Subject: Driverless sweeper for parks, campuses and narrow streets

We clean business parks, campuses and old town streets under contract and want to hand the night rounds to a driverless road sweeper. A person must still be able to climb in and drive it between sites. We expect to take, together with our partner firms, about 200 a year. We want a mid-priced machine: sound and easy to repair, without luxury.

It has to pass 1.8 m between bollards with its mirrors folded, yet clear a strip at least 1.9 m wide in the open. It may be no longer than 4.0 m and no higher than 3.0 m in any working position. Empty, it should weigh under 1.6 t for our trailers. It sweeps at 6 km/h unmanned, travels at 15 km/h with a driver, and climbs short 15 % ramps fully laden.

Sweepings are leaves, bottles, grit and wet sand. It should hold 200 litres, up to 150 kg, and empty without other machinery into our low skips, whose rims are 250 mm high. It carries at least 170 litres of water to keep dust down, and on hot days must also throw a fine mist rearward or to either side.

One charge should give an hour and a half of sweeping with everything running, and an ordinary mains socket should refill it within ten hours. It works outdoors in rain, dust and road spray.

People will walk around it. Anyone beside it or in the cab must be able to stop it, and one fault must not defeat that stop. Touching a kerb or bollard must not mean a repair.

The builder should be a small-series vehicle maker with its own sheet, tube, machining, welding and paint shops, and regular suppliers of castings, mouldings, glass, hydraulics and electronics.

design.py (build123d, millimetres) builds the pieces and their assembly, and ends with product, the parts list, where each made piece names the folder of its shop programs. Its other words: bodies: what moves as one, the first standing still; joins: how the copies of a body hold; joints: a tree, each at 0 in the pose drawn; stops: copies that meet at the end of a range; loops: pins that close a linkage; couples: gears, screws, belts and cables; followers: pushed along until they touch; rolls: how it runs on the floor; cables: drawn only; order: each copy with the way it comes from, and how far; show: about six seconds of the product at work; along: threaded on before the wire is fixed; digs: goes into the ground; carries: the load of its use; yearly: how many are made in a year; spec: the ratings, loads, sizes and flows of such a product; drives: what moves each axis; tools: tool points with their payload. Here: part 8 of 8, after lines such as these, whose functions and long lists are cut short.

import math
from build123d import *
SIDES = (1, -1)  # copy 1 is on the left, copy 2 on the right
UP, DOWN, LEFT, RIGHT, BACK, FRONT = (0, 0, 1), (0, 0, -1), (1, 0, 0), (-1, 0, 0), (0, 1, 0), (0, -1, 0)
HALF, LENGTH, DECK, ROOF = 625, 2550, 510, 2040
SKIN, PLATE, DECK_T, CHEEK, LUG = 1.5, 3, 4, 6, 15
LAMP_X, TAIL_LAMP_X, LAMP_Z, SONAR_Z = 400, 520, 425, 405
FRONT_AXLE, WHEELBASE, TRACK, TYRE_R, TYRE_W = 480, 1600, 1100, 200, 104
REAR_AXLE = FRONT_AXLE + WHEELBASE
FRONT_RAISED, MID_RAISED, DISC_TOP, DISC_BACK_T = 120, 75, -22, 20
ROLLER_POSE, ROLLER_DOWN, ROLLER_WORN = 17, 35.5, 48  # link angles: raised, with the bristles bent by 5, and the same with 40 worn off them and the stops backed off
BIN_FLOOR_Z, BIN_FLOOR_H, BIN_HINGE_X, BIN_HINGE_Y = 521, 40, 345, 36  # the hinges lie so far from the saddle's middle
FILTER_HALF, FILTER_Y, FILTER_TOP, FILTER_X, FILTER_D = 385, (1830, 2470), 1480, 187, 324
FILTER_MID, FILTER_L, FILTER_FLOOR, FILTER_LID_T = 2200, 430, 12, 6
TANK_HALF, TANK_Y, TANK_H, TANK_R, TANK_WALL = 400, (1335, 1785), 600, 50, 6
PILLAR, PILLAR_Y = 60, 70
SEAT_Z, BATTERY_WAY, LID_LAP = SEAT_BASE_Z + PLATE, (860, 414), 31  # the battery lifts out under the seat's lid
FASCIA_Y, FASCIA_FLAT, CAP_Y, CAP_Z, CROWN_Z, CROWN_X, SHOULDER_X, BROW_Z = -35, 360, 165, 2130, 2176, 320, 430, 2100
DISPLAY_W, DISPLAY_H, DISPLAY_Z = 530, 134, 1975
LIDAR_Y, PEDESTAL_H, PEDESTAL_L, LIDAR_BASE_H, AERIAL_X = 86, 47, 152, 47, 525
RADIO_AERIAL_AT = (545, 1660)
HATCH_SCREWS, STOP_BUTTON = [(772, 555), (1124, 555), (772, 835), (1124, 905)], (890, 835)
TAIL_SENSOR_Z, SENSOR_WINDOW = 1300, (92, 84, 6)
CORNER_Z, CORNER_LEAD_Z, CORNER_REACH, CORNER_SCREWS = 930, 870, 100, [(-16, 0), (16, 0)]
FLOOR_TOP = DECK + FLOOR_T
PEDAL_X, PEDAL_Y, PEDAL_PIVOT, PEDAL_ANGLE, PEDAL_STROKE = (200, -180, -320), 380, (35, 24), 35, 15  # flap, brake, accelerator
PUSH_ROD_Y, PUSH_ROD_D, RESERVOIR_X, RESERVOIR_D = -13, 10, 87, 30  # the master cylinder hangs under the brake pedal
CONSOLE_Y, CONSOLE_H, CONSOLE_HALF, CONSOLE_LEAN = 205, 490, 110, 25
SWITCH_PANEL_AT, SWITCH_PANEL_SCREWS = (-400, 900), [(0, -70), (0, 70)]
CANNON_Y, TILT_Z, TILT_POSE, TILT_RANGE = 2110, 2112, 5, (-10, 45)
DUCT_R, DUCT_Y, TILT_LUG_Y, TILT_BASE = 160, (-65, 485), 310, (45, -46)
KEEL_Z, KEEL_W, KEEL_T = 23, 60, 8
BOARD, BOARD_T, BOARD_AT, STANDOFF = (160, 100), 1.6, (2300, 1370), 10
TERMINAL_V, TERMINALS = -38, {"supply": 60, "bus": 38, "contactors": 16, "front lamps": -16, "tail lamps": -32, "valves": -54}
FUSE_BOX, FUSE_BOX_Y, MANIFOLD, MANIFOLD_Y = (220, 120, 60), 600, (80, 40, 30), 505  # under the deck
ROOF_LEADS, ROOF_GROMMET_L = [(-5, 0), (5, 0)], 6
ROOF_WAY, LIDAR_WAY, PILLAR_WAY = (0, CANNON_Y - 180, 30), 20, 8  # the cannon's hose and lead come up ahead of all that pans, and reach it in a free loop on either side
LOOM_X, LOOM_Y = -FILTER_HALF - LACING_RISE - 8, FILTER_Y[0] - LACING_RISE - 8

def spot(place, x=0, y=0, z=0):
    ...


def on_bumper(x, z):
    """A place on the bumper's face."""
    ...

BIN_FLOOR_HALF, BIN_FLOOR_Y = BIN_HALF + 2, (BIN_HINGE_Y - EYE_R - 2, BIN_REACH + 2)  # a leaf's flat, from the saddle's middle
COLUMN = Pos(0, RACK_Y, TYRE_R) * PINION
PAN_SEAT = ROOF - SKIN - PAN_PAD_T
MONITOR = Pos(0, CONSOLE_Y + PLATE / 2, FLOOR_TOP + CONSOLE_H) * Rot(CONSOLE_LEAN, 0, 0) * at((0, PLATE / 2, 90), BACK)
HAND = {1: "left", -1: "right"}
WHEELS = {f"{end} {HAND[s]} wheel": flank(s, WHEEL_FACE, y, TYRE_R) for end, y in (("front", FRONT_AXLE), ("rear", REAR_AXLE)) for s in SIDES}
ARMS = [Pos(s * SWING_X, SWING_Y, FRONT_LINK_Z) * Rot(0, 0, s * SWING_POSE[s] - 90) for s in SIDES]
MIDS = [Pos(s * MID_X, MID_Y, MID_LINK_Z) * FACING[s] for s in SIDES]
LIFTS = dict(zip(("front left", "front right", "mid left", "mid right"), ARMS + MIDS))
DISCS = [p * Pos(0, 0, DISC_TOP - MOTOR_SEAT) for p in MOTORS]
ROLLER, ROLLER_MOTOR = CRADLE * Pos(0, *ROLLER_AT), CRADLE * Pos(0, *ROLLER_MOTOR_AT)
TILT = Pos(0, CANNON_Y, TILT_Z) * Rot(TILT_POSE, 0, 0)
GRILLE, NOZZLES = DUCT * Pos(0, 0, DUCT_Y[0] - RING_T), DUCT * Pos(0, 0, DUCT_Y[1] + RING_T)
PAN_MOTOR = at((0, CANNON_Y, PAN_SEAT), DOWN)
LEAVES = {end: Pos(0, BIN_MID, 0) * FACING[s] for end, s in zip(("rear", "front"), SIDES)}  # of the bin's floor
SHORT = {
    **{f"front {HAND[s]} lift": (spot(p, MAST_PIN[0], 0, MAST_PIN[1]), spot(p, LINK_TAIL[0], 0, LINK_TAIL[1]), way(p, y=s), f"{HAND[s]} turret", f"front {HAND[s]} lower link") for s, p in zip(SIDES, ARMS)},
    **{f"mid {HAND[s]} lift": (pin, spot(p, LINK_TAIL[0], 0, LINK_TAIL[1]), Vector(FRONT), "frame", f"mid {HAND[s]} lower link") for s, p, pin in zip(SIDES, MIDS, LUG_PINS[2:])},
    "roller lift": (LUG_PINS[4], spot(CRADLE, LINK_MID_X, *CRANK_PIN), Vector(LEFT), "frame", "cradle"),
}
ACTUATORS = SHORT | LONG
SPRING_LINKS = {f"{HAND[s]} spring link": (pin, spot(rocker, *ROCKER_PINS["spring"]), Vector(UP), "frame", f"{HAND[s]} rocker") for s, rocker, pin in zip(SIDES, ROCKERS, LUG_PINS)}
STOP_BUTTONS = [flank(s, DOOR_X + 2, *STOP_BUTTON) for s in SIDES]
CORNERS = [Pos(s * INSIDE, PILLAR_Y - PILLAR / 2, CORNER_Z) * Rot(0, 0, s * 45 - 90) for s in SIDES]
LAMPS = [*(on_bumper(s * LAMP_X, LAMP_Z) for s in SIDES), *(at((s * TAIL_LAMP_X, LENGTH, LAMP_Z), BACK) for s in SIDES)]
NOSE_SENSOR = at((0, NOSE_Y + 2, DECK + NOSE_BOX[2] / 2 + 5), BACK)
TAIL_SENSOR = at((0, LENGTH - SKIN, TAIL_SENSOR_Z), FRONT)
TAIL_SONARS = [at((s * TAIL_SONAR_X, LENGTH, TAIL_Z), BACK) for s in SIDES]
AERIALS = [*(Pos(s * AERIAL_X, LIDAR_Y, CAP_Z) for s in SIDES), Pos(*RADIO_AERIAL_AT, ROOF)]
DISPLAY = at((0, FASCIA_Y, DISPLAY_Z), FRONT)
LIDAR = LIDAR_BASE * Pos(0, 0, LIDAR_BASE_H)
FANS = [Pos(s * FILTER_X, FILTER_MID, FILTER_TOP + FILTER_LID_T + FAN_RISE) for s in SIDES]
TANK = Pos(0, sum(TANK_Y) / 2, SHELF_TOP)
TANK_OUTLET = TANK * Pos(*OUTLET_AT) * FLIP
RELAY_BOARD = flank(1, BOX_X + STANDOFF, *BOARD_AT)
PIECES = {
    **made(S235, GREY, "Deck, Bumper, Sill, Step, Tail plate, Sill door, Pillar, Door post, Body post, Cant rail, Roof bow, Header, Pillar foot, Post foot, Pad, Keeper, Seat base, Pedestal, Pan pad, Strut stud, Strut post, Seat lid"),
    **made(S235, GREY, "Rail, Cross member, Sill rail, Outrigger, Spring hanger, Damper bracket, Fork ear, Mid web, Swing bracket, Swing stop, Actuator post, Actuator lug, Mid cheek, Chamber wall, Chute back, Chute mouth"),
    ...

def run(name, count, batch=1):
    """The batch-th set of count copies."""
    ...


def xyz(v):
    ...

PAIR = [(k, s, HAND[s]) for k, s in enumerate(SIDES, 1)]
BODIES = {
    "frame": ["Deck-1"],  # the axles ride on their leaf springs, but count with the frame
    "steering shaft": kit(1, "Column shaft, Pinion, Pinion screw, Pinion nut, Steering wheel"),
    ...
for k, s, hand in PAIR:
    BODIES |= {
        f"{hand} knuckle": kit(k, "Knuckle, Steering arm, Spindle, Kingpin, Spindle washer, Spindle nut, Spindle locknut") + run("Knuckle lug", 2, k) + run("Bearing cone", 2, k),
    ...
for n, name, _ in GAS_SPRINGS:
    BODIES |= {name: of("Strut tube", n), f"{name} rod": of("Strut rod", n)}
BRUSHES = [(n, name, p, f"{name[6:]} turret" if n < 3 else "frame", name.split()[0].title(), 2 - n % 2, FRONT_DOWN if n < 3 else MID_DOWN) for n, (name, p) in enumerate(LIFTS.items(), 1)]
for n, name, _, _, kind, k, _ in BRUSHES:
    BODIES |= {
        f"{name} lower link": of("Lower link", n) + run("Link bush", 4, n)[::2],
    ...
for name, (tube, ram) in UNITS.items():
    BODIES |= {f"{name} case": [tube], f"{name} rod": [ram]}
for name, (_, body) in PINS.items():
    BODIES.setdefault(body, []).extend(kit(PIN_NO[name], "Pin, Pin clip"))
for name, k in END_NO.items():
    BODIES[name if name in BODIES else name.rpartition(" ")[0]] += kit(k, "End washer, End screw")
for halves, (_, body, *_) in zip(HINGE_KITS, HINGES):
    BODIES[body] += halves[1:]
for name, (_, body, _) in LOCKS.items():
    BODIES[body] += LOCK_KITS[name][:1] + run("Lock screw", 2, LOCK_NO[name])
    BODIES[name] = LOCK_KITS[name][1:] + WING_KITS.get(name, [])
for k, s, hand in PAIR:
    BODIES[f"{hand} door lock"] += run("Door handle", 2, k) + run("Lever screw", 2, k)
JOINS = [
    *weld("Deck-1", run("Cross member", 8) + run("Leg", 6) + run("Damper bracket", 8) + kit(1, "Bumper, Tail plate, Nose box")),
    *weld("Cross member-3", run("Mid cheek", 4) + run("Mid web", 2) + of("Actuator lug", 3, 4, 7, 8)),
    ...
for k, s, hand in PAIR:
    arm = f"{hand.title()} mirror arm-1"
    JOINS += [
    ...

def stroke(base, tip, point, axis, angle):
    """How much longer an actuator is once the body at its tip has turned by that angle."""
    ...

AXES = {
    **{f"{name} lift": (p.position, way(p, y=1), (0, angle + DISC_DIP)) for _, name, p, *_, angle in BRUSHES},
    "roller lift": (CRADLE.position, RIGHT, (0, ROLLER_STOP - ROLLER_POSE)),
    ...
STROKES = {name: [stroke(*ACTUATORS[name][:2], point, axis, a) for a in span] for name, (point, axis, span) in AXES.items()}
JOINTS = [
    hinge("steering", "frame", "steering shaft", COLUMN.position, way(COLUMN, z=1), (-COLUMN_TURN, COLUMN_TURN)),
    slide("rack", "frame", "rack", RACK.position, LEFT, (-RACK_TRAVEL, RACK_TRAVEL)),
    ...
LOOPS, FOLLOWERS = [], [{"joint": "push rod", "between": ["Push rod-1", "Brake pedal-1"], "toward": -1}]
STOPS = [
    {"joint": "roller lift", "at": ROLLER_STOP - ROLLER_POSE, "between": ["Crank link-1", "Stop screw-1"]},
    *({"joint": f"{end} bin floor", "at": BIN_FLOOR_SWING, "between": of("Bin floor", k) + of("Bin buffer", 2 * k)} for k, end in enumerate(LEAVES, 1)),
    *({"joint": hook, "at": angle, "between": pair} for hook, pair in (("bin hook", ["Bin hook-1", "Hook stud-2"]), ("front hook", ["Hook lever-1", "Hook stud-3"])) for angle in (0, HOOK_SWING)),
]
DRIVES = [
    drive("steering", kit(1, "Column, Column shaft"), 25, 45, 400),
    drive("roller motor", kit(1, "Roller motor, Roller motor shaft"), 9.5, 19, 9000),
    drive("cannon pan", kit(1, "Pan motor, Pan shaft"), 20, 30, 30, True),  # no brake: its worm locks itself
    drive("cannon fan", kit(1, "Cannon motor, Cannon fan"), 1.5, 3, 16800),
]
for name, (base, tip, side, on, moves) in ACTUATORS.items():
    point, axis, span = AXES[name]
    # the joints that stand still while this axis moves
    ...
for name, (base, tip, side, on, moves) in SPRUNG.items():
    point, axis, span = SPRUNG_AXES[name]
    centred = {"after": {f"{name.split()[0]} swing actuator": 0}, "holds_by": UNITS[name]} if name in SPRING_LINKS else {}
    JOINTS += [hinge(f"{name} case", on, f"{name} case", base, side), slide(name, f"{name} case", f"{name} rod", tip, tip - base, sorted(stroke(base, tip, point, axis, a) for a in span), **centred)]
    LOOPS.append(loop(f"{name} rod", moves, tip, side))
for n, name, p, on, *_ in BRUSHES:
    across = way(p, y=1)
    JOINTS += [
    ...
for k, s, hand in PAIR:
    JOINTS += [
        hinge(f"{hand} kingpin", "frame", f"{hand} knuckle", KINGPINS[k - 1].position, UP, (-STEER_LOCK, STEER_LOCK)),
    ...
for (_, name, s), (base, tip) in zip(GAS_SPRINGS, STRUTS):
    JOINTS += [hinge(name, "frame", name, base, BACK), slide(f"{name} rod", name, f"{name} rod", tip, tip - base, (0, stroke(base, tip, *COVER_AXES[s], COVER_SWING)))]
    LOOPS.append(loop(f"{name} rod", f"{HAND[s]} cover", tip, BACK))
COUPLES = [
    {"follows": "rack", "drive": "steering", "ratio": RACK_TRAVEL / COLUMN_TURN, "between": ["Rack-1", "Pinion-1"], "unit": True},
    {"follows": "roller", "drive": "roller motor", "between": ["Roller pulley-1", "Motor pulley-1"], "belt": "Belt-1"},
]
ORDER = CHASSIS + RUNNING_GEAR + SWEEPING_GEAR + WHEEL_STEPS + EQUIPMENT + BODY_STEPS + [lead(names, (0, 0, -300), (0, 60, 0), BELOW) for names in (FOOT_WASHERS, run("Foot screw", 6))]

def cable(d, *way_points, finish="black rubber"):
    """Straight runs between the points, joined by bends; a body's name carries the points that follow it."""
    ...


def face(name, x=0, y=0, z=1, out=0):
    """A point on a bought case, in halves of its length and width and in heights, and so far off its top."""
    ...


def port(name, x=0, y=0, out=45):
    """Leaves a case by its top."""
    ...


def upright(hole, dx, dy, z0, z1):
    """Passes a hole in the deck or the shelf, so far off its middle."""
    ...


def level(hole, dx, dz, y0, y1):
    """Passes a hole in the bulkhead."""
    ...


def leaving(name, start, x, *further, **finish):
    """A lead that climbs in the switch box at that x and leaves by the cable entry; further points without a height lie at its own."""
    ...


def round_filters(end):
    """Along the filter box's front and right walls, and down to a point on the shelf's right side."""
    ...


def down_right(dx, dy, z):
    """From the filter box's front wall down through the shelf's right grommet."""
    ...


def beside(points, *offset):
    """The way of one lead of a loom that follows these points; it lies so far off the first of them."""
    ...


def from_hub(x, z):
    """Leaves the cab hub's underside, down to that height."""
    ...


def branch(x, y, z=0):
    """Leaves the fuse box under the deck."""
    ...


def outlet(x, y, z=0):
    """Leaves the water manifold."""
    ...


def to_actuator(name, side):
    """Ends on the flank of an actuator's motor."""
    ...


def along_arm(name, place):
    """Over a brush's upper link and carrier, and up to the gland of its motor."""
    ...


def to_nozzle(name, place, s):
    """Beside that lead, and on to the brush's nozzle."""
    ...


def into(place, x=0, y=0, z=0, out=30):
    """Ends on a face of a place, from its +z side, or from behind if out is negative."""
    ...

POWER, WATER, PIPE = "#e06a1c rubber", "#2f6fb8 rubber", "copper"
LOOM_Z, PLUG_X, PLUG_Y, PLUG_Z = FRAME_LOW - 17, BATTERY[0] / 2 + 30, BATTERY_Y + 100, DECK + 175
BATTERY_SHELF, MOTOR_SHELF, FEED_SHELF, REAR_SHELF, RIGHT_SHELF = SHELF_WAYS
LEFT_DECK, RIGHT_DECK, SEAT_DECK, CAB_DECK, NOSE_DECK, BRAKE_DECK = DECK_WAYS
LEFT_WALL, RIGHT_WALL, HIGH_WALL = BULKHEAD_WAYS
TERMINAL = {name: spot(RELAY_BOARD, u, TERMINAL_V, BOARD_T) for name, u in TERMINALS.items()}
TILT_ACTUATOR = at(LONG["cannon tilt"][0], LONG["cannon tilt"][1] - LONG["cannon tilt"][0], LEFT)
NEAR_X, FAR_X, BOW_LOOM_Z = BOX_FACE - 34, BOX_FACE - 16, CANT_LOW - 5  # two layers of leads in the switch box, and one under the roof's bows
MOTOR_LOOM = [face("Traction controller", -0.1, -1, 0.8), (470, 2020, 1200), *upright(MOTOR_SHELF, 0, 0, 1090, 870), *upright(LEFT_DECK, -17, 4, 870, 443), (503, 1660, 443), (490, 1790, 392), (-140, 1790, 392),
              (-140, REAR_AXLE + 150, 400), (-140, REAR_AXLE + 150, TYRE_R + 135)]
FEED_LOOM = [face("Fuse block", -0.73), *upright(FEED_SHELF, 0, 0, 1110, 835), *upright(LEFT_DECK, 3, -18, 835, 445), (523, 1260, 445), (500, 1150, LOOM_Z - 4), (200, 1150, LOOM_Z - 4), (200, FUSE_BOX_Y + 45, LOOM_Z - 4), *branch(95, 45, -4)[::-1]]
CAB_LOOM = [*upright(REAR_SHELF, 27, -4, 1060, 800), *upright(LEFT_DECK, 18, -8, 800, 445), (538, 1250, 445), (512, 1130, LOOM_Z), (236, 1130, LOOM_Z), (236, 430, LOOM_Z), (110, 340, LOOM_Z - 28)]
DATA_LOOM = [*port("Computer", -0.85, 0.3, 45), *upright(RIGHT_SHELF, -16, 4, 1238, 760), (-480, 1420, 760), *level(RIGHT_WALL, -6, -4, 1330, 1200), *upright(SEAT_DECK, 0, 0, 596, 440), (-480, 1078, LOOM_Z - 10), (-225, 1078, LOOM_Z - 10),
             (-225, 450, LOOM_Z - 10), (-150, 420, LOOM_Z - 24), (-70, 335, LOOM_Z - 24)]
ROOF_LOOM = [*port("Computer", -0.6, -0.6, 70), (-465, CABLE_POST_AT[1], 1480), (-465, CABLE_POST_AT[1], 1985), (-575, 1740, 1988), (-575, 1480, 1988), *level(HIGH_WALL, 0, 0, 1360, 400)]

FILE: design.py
# 48 V rail: battery - isolator (behind the left hatch) - main fuse (300 A) - contactor 1 - contactor 2, and from there to the traction controller and the fuse block.
#   The precharge unit bridges contactor 2 with 10 ohm (5 A at first); contactor 2 closes only when the traction controller reports 90 % of the battery's voltage.
#   Traction controller (250 A) - three single cores to the axle's motor (170 A peak), and a lead for its encoder and parking brake.
#   The fuse block has a fuse for each of its five circuits, and passes the computer's work bus (CAN) on in the first four:
#   two dust fans (14 A each), each with its shaker (5 A); pan motor (1 A) - tilt actuator (2 A) - cannon fan (11 A); pump (3 A);
#   fuse box under the deck (50 A; 89 A peak), which has a CAN lead of its own from the computer - one fused lead with CAN to each
#   of four disc motors (7 A peak), eight actuators (2 A) and the roller motor (45 A peak). Each of these drives has its driver inside.
# The battery has a CAN lead to the computer. It reports its charge, its limits and the charger's interlock contact, which a pilot core in the charger's lead brings to it;
#   while the mains cord is in, contactor 2 stays open.
# Key circuit: main fuse (2 A) - key switch - coil of the key contactor. One of its poles feeds the converter, the other joins the buffer battery to the 12 V rail;
#   with the key off both are open, contactors 1 and 2 drop, and nothing draws on either battery.
# 12 V rail: main fuse (40 A) - key contactor - converter (100 A), with a fused outlet each for computer (12 A), cab hub (4 A), steering column (30 A peak, through the steering relay),
#   brake unit (25 A peak) and relay board (6 A): 77 A in all. The computer feeds and reads the roof lidar, the tail's radar and sonars, the aerials and the display, and commands
#   column and brake unit over CAN. The cab hub feeds and reads the screen, the forward radar and camera with the front sonar, both blind-spot lidars and the three pedals,
#   and has a gigabit Ethernet lead to the computer. The relay board feeds the safety controller and switches the lamps and the pump's two valves.
# Stop loop: the two side buttons and the one on the switch panel lead to the safety controller. Its first channel feeds contactor 1's coil; its second feeds the precharge relay, and over
#   the relay board the coils of contactor 2 and the steering relay; it reads both contactors' mirror contacts. A stop so cuts every drive, the parking brake closes, and the drums still work.
# Brakes: pedal - tandem master cylinder - two pipes - brake unit - a hose to each rear drum.
# Single cores (125 C), each but the motor's with a black return beside it: 50 mm2 (d 14) behind the 300 A fuse; 35 mm2 (d 12) to the axle's motor; 25 mm2 (d 10) to the fuse box and the buffer battery,
#   fused at 100 A; 6 mm2 (d 6, or d 7 with the key circuit's core) to the converter, 40 A. The return runs from the converter over the fuse block's minus bar to the traction controller's minus stud.
# Every other lead holds its own return core. Cores and fuses: roller motor 2 x 10 mm2 (d 15), 50 A; steering, brake unit and charger 2 x 4 mm2 (d 10), 30 A; dust fans 2 x 2.5 mm2 (d 10), 20 A;
#   computer and cannon 2 x 1.5 mm2 (d 8), 15 A; disc motors, cab hub and relay board 2 x 1 mm2, 10 A; actuators and pump 2 x 0.75 mm2, 5 A. The charger feeds the battery through the battery's own plug.
CABLES = [
    cable(14, (PLUG_X, PLUG_Y - 28, PLUG_Z), (541, PLUG_Y - 28, PLUG_Z), (541, PLUG_Y - 28, 546), face("Isolator", 1, -0.6, 0.6), finish=POWER),
    cable(14, *port("Main fuse", -0.4, 0, 48), *upright(BATTERY_SHELF, 3, 12, 0, 910)[1:], (495, 1325, 910), *level(LEFT_WALL, 10, -8, 1325, 1180), (499, 1070, 546), face("Isolator", 1, 0.6, 0.6), finish=POWER),
    cable(14, *port("Traction controller", -0.9, -0.9, 49), (534, 1940, 1210), *upright(BATTERY_SHELF, -10, -10, 1100, 930), (481, 1325, 930), *level(LEFT_WALL, -4, 10, 1325, 1205), (481, PLUG_Y + 27, PLUG_Z), (PLUG_X, PLUG_Y + 27, PLUG_Z)),
    cable(10, face("Charger", -1, 0.8, 0.8), (476, 1400, 582), *level(LEFT_WALL, -12, -10, 1310, 1170), (465, PLUG_Y, PLUG_Z), (PLUG_X, PLUG_Y, PLUG_Z), finish=POWER),
    cable(14, face("Main fuse", 0, 1, 0.6), face("Contactor 1", 0, -1, 0.32), finish=POWER),
    cable(14, face("Contactor 1", 1, -0.4, 0.3), face("Contactor 2", -1, -0.4, 0.3), finish=POWER),
    cable(14, face("Contactor 2", 0, 1, 0.5), face("Traction controller", 0.6, -1, 0.5), finish=POWER),
    cable(14, face("Contactor 2", 0.45, -1, 0.5), face("Fuse block", -0.3, 1, 0.5), finish=POWER),
    *(cable(4, face("Contactor 2", 1, v, 0.3), face("Precharge unit", u, 2 * v - 2, 0.5), face("Precharge unit", u, -1, 0.5), finish=POWER) for u, v in ((-0.5, -0.2), (0.1, -0.7))),
    cable(7, face("Main fuse", 0.5, -1, 0.6), (434, 1972.5, 1060), face("Key contactor", -1, -0.4, 0.4), finish=POWER),
    cable(7, face("Key contactor", -0.35, 1, 0.52), face("Converter", -0.4, -1, 0.48), finish=POWER),
    cable(6, face("Converter", -1, -0.8, 0.5), face("Fuse block", 1, 0.6, 0.37)),
    cable(14, *port("Fuse block", -0.33, 0.6, 49), *port("Traction controller", -0.5, -0.9, 49)[::-1]),
    *(cable(12, *beside(MOTOR_LOOM, x, y, 0), finish=POWER) for x, y in ((7, 7), (7, -7), (-7, -7))),
    cable(7, *beside(MOTOR_LOOM, -7, 7, 0)),
    cable(10, *beside(FEED_LOOM, 0, 5, 0), finish=POWER),
    cable(10, *beside(FEED_LOOM, 0, -5, 0)),
    cable(7, *branch(95, 20, -20), (215, FUSE_BOX_Y + 20, LOOM_Z - 20), (215, 1175, LOOM_Z - 20), (486, 1175, LOOM_Z - 20), (486, 1290, 347), *to_actuator("roller lift", 1)),
    cable(15, *branch(-95, 45, -16), (-200, FUSE_BOX_Y + 45, LOOM_Z - 16), (-200, 1060, LOOM_Z - 16), "cradle", *into(ROLLER_MOTOR, -290, 0, 62, 60)),
    cable(7, *branch(95, -5, -26), (190, FUSE_BOX_Y - 5, LOOM_Z - 26), (190, 1110, LOOM_Z - 26), (-38, 1110, LOOM_Z - 60), *to_actuator("flap", -1)),
    # round the filter box; a fan's lead is unplugged and laid forward before its cartridge is changed
    *(leaving(f"{HAND[s]} fan", face("Fuse block", 0.73 + 0.12 * s, 0.4), FAR_X, (s * FILTER_X, LOOM_Y), (s * FILTER_X, LOOM_Y, 1570), (s * FILTER_X, 2030, 1650), (s * FILTER_X, FILTER_MID - 60, 1650), finish=POWER) for s in SIDES),
    leaving("cannon", face("Fuse block", 0.38, 0.4), FAR_X, (-434, LOOM_Y), (-434, 1880, 1600), (-434, 1880, BOW_LOOM_Z), (-434, 1978, BOW_LOOM_Z), (150, 1978, BOW_LOOM_Z), (150, CANNON_Y + 35, BOW_LOOM_Z), (52, CANNON_Y + 35, BOW_LOOM_Z), finish=POWER),
    leaving("pump", face("Fuse block", 0.18, 0.4), FAR_X, *down_right(-16, -20, 900), (-550, 1760, 900), (-550, 1760, 558), face("Pump", 1, 0.3, 0.48), finish=POWER),
    leaving("work bus", face("Fuse block", 0, 0.4), FAR_X, *round_filters(face("Computer", 0.9, -0.5))),
    leaving("stop", face("Contactor 1", 0.3, 0.6), NEAR_X, *round_filters(face("Safety controller", -0.4, -0.5))),
    leaving("computer", face("Converter", -0.95, 0.6), NEAR_X, *round_filters(face("Computer", 0.7, 0.12))),
    leaving("brake", face("Converter", -0.84, 0.6), NEAR_X, *down_right(20, 8, 880), (-470, 1930, 760), (-520, 2023, 760), face("Brake unit", -0.7)),
    leaving("safety", TERMINAL["bus"], NEAR_X, *round_filters(face("Safety controller"))),
    leaving("valves", TERMINAL["valves"], NEAR_X, *down_right(12, -24, 850), (-498, 1533.5, 850), face("Pump", -0.7, -0.4)),
    # the 12 V side and the key
    cable(10, face("Converter", 0, -1, 0.48), face("Key contactor", 0.5, 1, 0.52), finish=POWER),
    cable(10, *port("Key contactor", 0.25, 0.4, 35), *upright(REAR_SHELF, 0, 0, 0, 740)[1:], (505, 2165, 740), face("Buffer battery", 0.7, 0.5), finish=POWER),
    cable(10, *port("Converter", 0.12, -0.85, 35), *upright(REAR_SHELF, 5, 20, 0, 725)[1:], (545, 2165, 725), face("Buffer battery", 0.7, -0.5)),
    cable(5, *port("Key contactor", -0.2, 0, 24), *upright(REAR_SHELF, -11, -18, 0, 950)[1:], (468, 2180, 950), (468, 1315, 950), *level(LEFT_WALL, -17, 6, 1315, 1235), (468, 1235, 850),
          (SWITCH_PANEL_AT[0], 1235, 850), *upright(SWITCH_PANEL_AT, 0, 7, 850, SEAT_Z)),
    cable(10, face("Converter", 0.65, 1, 0.4), face("Steering relay", 0, -1, 0.58), finish=POWER),
    cable(4, *into(RELAY_BOARD, TERMINALS["contactors"] + 5, TERMINAL_V, BOARD_T, 60)[::-1], *port("Steering relay", -0.6, 0.5, 27)[::-1]),
    cable(6, *port("Converter", 0.55, 0.55, 40), TERMINAL["supply"] + Vector(70, 0, 0), TERMINAL["supply"]),
    cable(5, TERMINAL["contactors"], TERMINAL["contactors"] + Vector(65, 0, 0), (486, 2190, 1220), (470, 2160, 1220), face("Contactor 2", 1, 0, 0.8)),
    cable(5, face("Contactor 2", -1, 0.6, 0.3), face("Contactor 1", 1, 0.6, 0.3)),
    cable(5, face("Traction controller", 1, 0.2, 0.8), (470, 2333, 1385), *into(RELAY_BOARD, TERMINALS["bus"] - 5, TERMINAL_V, BOARD_T, 48)),
    cable(6, face("Computer", 1, 0, 0.2), face("Safety controller", -1, 0, 0.68)),
    cable(8, spot(PAN_MOTOR, 52, -10, 55), spot(PAN_MOTOR, 130, -10, 55), spot(PAN_MOTOR, 130, 70, 55), *upright(ROOF_WAY, *ROOF_LEADS[1], PAN_SEAT - 55, ROOF + 40), (180, ROOF_WAY[1] + 60, ROOF + 40),
          "cannon tilt case", spot(TILT_ACTUATOR, 140, 0, 70), spot(TILT_ACTUATOR, 57, 0, 70)),
    cable(6, "cannon tilt case", spot(TILT_ACTUATOR, 58, 0, 37), "cannon post", (100, CANNON_Y + 75, TILT_Z - 30), "cannon", spot(TILT, 70, -60, 5), spot(GRILLE, 0, 150, -30), *into(GRILLE, out=-30)),
    # cab, roof and lamps
    cable(8, *beside(DATA_LOOM, 0, -4, 0), *upright(CAB_DECK, -8, 9, LOOM_Z - 20, 600), spot(COLUMN, -8, -135, 555), spot(COLUMN, -8, -93, 555)),
    cable(7, *beside(DATA_LOOM, 0, 4, 0), *upright(CAB_DECK, -11, -5, LOOM_Z - 28, 580), *from_hub(-16, 700)[::-1]),
    cable(10, *port("Steering relay", 0.4, 0, 77), *beside(CAB_LOOM, 0, 9, 0), *upright(CAB_DECK, 8, 8, LOOM_Z - 37, 600), spot(COLUMN, 20, -140, 555), spot(COLUMN, 20, -93, 555), finish=POWER),
    cable(7, *port("Converter", -0.165, 0, 57), *CAB_LOOM[1:], *upright(CAB_DECK, 11, -5, LOOM_Z - 28, 580), *from_hub(16, 700)[::-1], finish=POWER),
    cable(6, face("Cab hub", 0, -1, 0.7), spot(MONITOR, 0, 110, 18), spot(MONITOR, 0, 68, 18)),
    cable(6, *from_hub(0, 690), *upright(CAB_DECK, 0, -12, 570, LOOM_Z), (60, 150, LOOM_Z), *upright(NOSE_DECK, 2.5, 0, 440, DECK + 70), spot(NOSE_SENSOR, 60, 10, 70)),
    cable(4, spot(NOSE_SENSOR, 40, 10, 70), (40, -15, DECK + 70), *upright(NOSE_DECK, -3.5, 0, DECK + 35, SONAR_Z), (0, -40, SONAR_Z), spot(on_bumper(0, SONAR_Z), z=-28)),
    cable(4, *from_hub(-34, FLOOR_TOP + 40), (-45, 305, FLOOR_TOP + 16), (-120, 305, FLOOR_TOP + 4), (-250, 305, FLOOR_TOP + 4), (-250, PEDAL_Y, FLOOR_TOP + 3), (PEDAL_X[1] - 60, PEDAL_Y + 20, FLOOR_TOP + 3)),
    cable(4, (PEDAL_X[1] - 60, PEDAL_Y + 35, FLOOR_TOP + 3), (PEDAL_X[2] + 60, PEDAL_Y + 35, FLOOR_TOP + 3)),
    cable(4, *from_hub(34, FLOOR_TOP + 40), (55, 305, FLOOR_TOP + 16), (105, 335, FLOOR_TOP + 3), (105, PEDAL_Y + 20, FLOOR_TOP + 3), (PEDAL_X[0] - 60, PEDAL_Y + 20, FLOOR_TOP + 3)),
    cable(6, *port("Safety controller", -0.7, 0.5, 215), *upright(RIGHT_SHELF, -26, -10, 1288, 800), (-470, 1420, 800), *level(RIGHT_WALL, 0, 12, 1330, 1215), (-460, 1130, 830), (*SWITCH_PANEL_AT, 830), (*SWITCH_PANEL_AT, SEAT_Z)),
    *(cable(5, (SWITCH_PANEL_AT[0] + 7 * s, SWITCH_PANEL_AT[1], SEAT_Z), (SWITCH_PANEL_AT[0] + 7 * s, SWITCH_PANEL_AT[1] - 4, STOP_BUTTON[1]), (s * 540, *STOP_BUTTON), spot(p, z=-45)) for s, p in zip(SIDES, STOP_BUTTONS)),
    cable(8, *beside(ROOF_LOOM, 0, -4, 0), (0, 125, 1951), (0, 125, 2090), (0, LIDAR_Y, 2130), spot(LIDAR)),
    cable(5, *beside(ROOF_LOOM, 5, 1, 0), (-200, 120, DISPLAY_Z), spot(DISPLAY, -200, 0, -35)),
    cable(4, *port("Computer", -0.4, -0.8, 90), (-446, 1918, 1500), (-446, 1918, 1970), (-370, 1970, BOW_LOOM_Z), (580, 1970, BOW_LOOM_Z), (580, 1740, BOW_LOOM_Z), (*RADIO_AERIAL_AT, BOW_LOOM_Z), spot(AERIALS[2], z=-14)),
    cable(5, TERMINAL["front lamps"], TERMINAL["front lamps"] + Vector(110, 0, 0), *beside(CAB_LOOM, 0, -7, 0)[:-1], (245, -70, LOOM_Z + 4), *into(LAMPS[0], 0, -12, out=-22)),
    cable(5, *into(LAMPS[0], 3, -12, out=-16)[::-1], (200, -88, 445), (-200, -88, 445), *into(LAMPS[1], 0, -12, out=-16)),
    cable(5, TERMINAL["tail lamps"], TERMINAL["tail lamps"] + Vector(82, 0, 0), *upright(REAR_SHELF, 10, -26, 1095, 770), *upright(LEFT_DECK, 4, 24, 770, 452), (532, 2400, 452), *into(LAMPS[2], 0, 12, out=-40)),
    cable(5, *into(LAMPS[2], 3, 12, out=-25)[::-1], *into(LAMPS[3], 0, 12, out=-25)),
    # the computer's leads to the battery, the brake unit, the fuse box and the tail
    cable(5, *port("Computer", -0.93, -0.1, 45), *upright(RIGHT_SHELF, 0, -2, 1238, 700), (-467, 1440, 700), *level(RIGHT_WALL, 3, -14, 1330, 1215), (445, 1215, 586), (445, PLUG_Y, PLUG_Z - 18), (PLUG_X, PLUG_Y, PLUG_Z - 18)),
    cable(5, *port("Computer", -0.93, 0.15, 30), *upright(RIGHT_SHELF, -8, 28, 1223, 760), (-545, 2020, 760), face("Brake unit", -0.7, 0.45)),
    cable(5, *port("Computer", -0.93, 0.8, 60), *upright(RIGHT_SHELF, -27, 6, 1253, 730), *upright(RIGHT_DECK, -20, -15, 730, 452), (-540, 1090, 452), (-470, 1030, LOOM_Z - 20), (-212, 1030, LOOM_Z - 20),
          (-212, FUSE_BOX_Y + 20, LOOM_Z - 20), *branch(-95, 20, -20)[::-1]),
    cable(5, *port("Computer", 0.93, -0.8, TAIL_SENSOR_Z - face("Computer").Z), spot(TAIL_SENSOR, -461, 0, 35), spot(TAIL_SENSOR, -74, 0, 35)),
    cable(4, *port("Computer", -0.93, 0.65, 75), *upright(RIGHT_SHELF, -23, 18, 1268, 715), *upright(RIGHT_DECK, -15, 15, 715, 452), (-535, 2400, 452), *into(TAIL_SONARS[1], -4, 0, -28, -40)),
    cable(4, *into(TAIL_SONARS[1], 4, 0, -28, -25)[::-1], *into(TAIL_SONARS[0], 0, 0, -28, -25)),

    # water and brake fluid
    cable(14, spot(TANK_OUTLET, z=40), spot(TANK_OUTLET, z=108), spot(TANK_OUTLET, -220, 0, 108), (-520, 1555, 780), face("Pump", -0.47), finish=WATER),
    cable(8, face("Pump", -1, 0, 0.7), *upright(RIGHT_DECK, 0, 0, 580, 445), (-505, 1110, 445), (-470, 1060, LOOM_Z + 6), (-238, 1060, LOOM_Z + 6), (-238, MANIFOLD_Y, LOOM_Z + 6), *outlet(0, 0, 6)[::-1], finish=WATER),
    cable(8, face("Pump", -0.85, 0.5), (-545, 1519, 940), (-479, 1740, 940), *upright(RIGHT_SHELF, 26, -14, 940, 1100), (-446, 1880, 1250), (-446, 1880, BOW_LOOM_Z), (-446, 1988, BOW_LOOM_Z), (-190, 1988, BOW_LOOM_Z), (-110, 1988, PAN_SEAT - 55),
          *upright(ROOF_WAY, *ROOF_LEADS[0], PAN_SEAT - 55, ROOF + 40), (-160, ROOF_WAY[1] + 60, ROOF + 40), "cannon post", (-130, CANNON_Y, ROOF + 40),
          "cannon", spot(TILT, -55, 80, KEEL_Z), spot(TILT, -55, DUCT_Y[1] + 40, KEEL_Z), *into(NOZZLES, -45, 110, 14, 24), finish=WATER),
    *(cable(5, (PEDAL_X[1] - 18, PEDAL_Y + PUSH_ROD_Y, z), (-255, PEDAL_Y + PUSH_ROD_Y, z), (-255, 1040, z), (-474, 1040, z), (-474, 1100, z + 40), (-474, 1870, z + 40), *upright(BRAKE_DECK, dx, -8, z + 40, DECK + 91),
            face("Brake unit", -1, 0, 0.7) + Vector(30 + dx, 0, 0), finish=PIPE) for dx, z in ((-6, LOOM_Z), (6, LOOM_Z + 10))),
    cable(9, face("Brake unit", -1, -0.44, 0.4), *upright(BRAKE_DECK, -6, 6, DECK + 52, 400), (-445, 1880, 320), (-440, 1930, 250), (-440, 2030, 250), (-486, 2030, 250)),  # the two hoses hang in a loop, so that the axle can move
    cable(9, face("Brake unit", -1, -0.66, 0.4), *upright(BRAKE_DECK, 6, 6, DECK + 52, 400), (-395, 1880, 310), (-395, 1930, TYRE_R + 12), (-395, REAR_AXLE - 45, TYRE_R + 12)),
    cable(5, *((x, REAR_AXLE - y, TYRE_R + 10) for x, y in ((-380, 38), (-150, 38), (-100, 110), (100, 110), (150, 38), (486, 38))), finish=PIPE),
]
for k, s, hand in PAIR:
    arm, mid, corner = ARMS[k - 1], MIDS[k - 1], CORNERS[k - 1]
    CABLES += [
        cable(7, *branch(s * 50, -45), (s * 110, 330, LOOM_Z), (s * 150, 200, LOOM_Z), (s * 215, 180, LOOM_Z - 20), *to_actuator(f"{hand} swing", -s)),
        cable(7, *branch(s * 90, -45), (s * 140, 330, LOOM_Z), (s * 158, 205, LOOM_Z), (s * 240, 200, LOOM_Z), (s * 255, 195, LOOM_Z - 110), (s * 325, 175, LOOM_Z - 110),
              *to_actuator(f"front {hand} lift", -s)),  # it hangs in a loop, so that the arm can swing
        cable(8, *branch(s * 70, -45, 4), (s * 130, 330, LOOM_Z + 8), (s * 140, 190, LOOM_Z + 8), (s * 225, -70, LOOM_Z), f"{hand} turret", spot(arm, 30, -s * 62, 104), spot(arm, 70, -s * 26, 62), *along_arm(f"front {hand}", arm)),
        cable(8, *outlet(s * 28, -8), (s * 120, 330, LOOM_Z + 8), (s * 130, 190, LOOM_Z + 8), (s * 215, -78, LOOM_Z), f"{hand} turret", spot(arm, 38, -s * 70, 104), spot(arm, 76, -s * 34, 62), *to_nozzle(f"front {hand}", arm, s), finish=WATER),
        cable(7, *branch(s * 25, 45), (s * 12, 800, LOOM_Z), *to_actuator(f"mid {hand} lift", s)),
        cable(8, *branch(s * 60, 45, -10), (s * 130, 680, LOOM_Z - 10), (s * 160, 850, LOOM_Z - 20), (s * 210, 945, 320), *along_arm(f"mid {hand}", mid)),
        cable(8, *outlet(s * 28, 8, -30), (s * 140, 660, LOOM_Z - 30), (s * 170, 845, LOOM_Z - 30), (s * 218, 937, 316), *to_nozzle(f"mid {hand}", mid, s), finish=WATER),
        cable(6, spot(FANS[k - 1], -95), spot(FANS[k - 1], -95, 0, -120), *port(f"Shaker {k}", -0.7, 0, 120)[::-1]),
        cable(5, *beside(ROOF_LOOM, 3 * s - 3, 3 + 2 * s, 0), (HIGH_WALL[0], 260 + 20 * s, 1972), (s * AERIAL_X, 130, 1970), (s * AERIAL_X, 125, 2060), (s * AERIAL_X, LIDAR_Y, 2085), (s * AERIAL_X, LIDAR_Y, CAP_Z - 14)),
        cable(5, *from_hub(s * 52, 560), (s * 100, CONSOLE_Y + 105, 530), (s * 135, CONSOLE_Y + 90, 522), (s * 135, 125, 522), (s * 538, 112, 530), (s * 538, PILLAR_Y, 620),
              (s * 538, PILLAR_Y, CORNER_LEAD_Z), (s * 645, PILLAR_Y, CORNER_LEAD_Z), spot(corner, 20, s * 42, -62), spot(corner, 45, 0, -55), spot(corner, CORNER_REACH - 38, 0, -55)),
    ]


SPINS = [f"{name} disc" for name in LIFTS] + ["roller motor", "cannon fan", "left dust fan", "right dust fan"]
RAISED = {f"{name} actuator": 0 for name in ACTUATORS} | {f"{name} float.slide": 0 for name in SHORT} | dict.fromkeys([*SPRING_LINKS, "cannon pan", "steering"], 0)
BRISTLE_BEND = 1.5  # the last degrees of each lift, in which the bristles bend on the road
TOUCHING = {f"{name} lift": angle - BRISTLE_BEND for _, name, *_, angle in BRUSHES} | {"roller lift": ROLLER_DOWN - ROLLER_POSE - BRISTLE_BEND}
LOWERED = {f"{name} actuator": stroke(*SHORT[name][:2], *AXES[name][:2], angle) for name, angle in TOUCHING.items()} | {"cannon tilt actuator": STROKES["cannon tilt"][1]}

product = {
    "name": "Driverless five-brush road sweeper",
    "yearly": 200,
    "pieces": PIECES,
    "bodies": BODIES,
    "joins": JOINS,
    "joints": JOINTS,
    "stops": STOPS,
    "loops": LOOPS,
    "couples": COUPLES,
    "followers": FOLLOWERS,
    "drives": DRIVES,
    "tools": [
        *({"on": f"{kind} disc-{k}", "at": xyz(spot(DISCS[n - 1], z=-DISC_BACK_T)), "payload_kg": 2} for n, _, _, _, kind, k, _ in BRUSHES),
        *({"on": f"Bin floor-{k}", "at": xyz(spot(p, 0, sum(BIN_FLOOR_Y) / 2, BIN_FLOOR_Z + PLATE)), "payload_kg": 100} for k, p in enumerate(LEAVES.values(), 1)),  # 200 kg in the bin
    ],
    "rolls": {"along": list(FRONT), "wheels": [[name, f"Tyre-{k}"] for k, name in enumerate(WHEELS, 1)], "driven_by": "rear left wheel"},
    "digs": ["Roller-1", *run("Front disc", 2), *run("Mid disc", 2)],  # they don't enter the road: their bristles bend on it
    "cables": CABLES,
    "order": ORDER,
    "show": [
        {"move": RAISED | LOWERED, "seconds": 1.2},
        {"move": RAISED | LOWERED | {name: 720 for name in SPINS} | {"rear left wheel": 180, "cannon pan": 60, "left swing actuator": STROKES["left swing"][0], "flap actuator": STROKES["flap"][1]}, "seconds": 2, "steady": True},
        {"move": RAISED | LOWERED | {name: 1440 for name in SPINS} | {"rear left wheel": 360, "cannon pan": -60, "steering": 300, "right swing actuator": STROKES["right swing"][0]}, "seconds": 2, "steady": True},
        {"move": RAISED, "seconds": 1.2},
    ],
    "carries": [{"on": ["Seat-1"], "newtons": 1000}, {"on": run("Bin floor", 2), "newtons": 2000}, {"on": ["Shelf-1"], "newtons": 2000}],
    "spec": {
        "grams": 1250000,
        "volts": 48,
        "flows": [{"of": "water", "bar": 0.06, "in": xyz(spot(TANK, z=TANK_H - 20)), "out": xyz(spot(TANK_OUTLET, z=37)), "bore": 9}],
    },
}
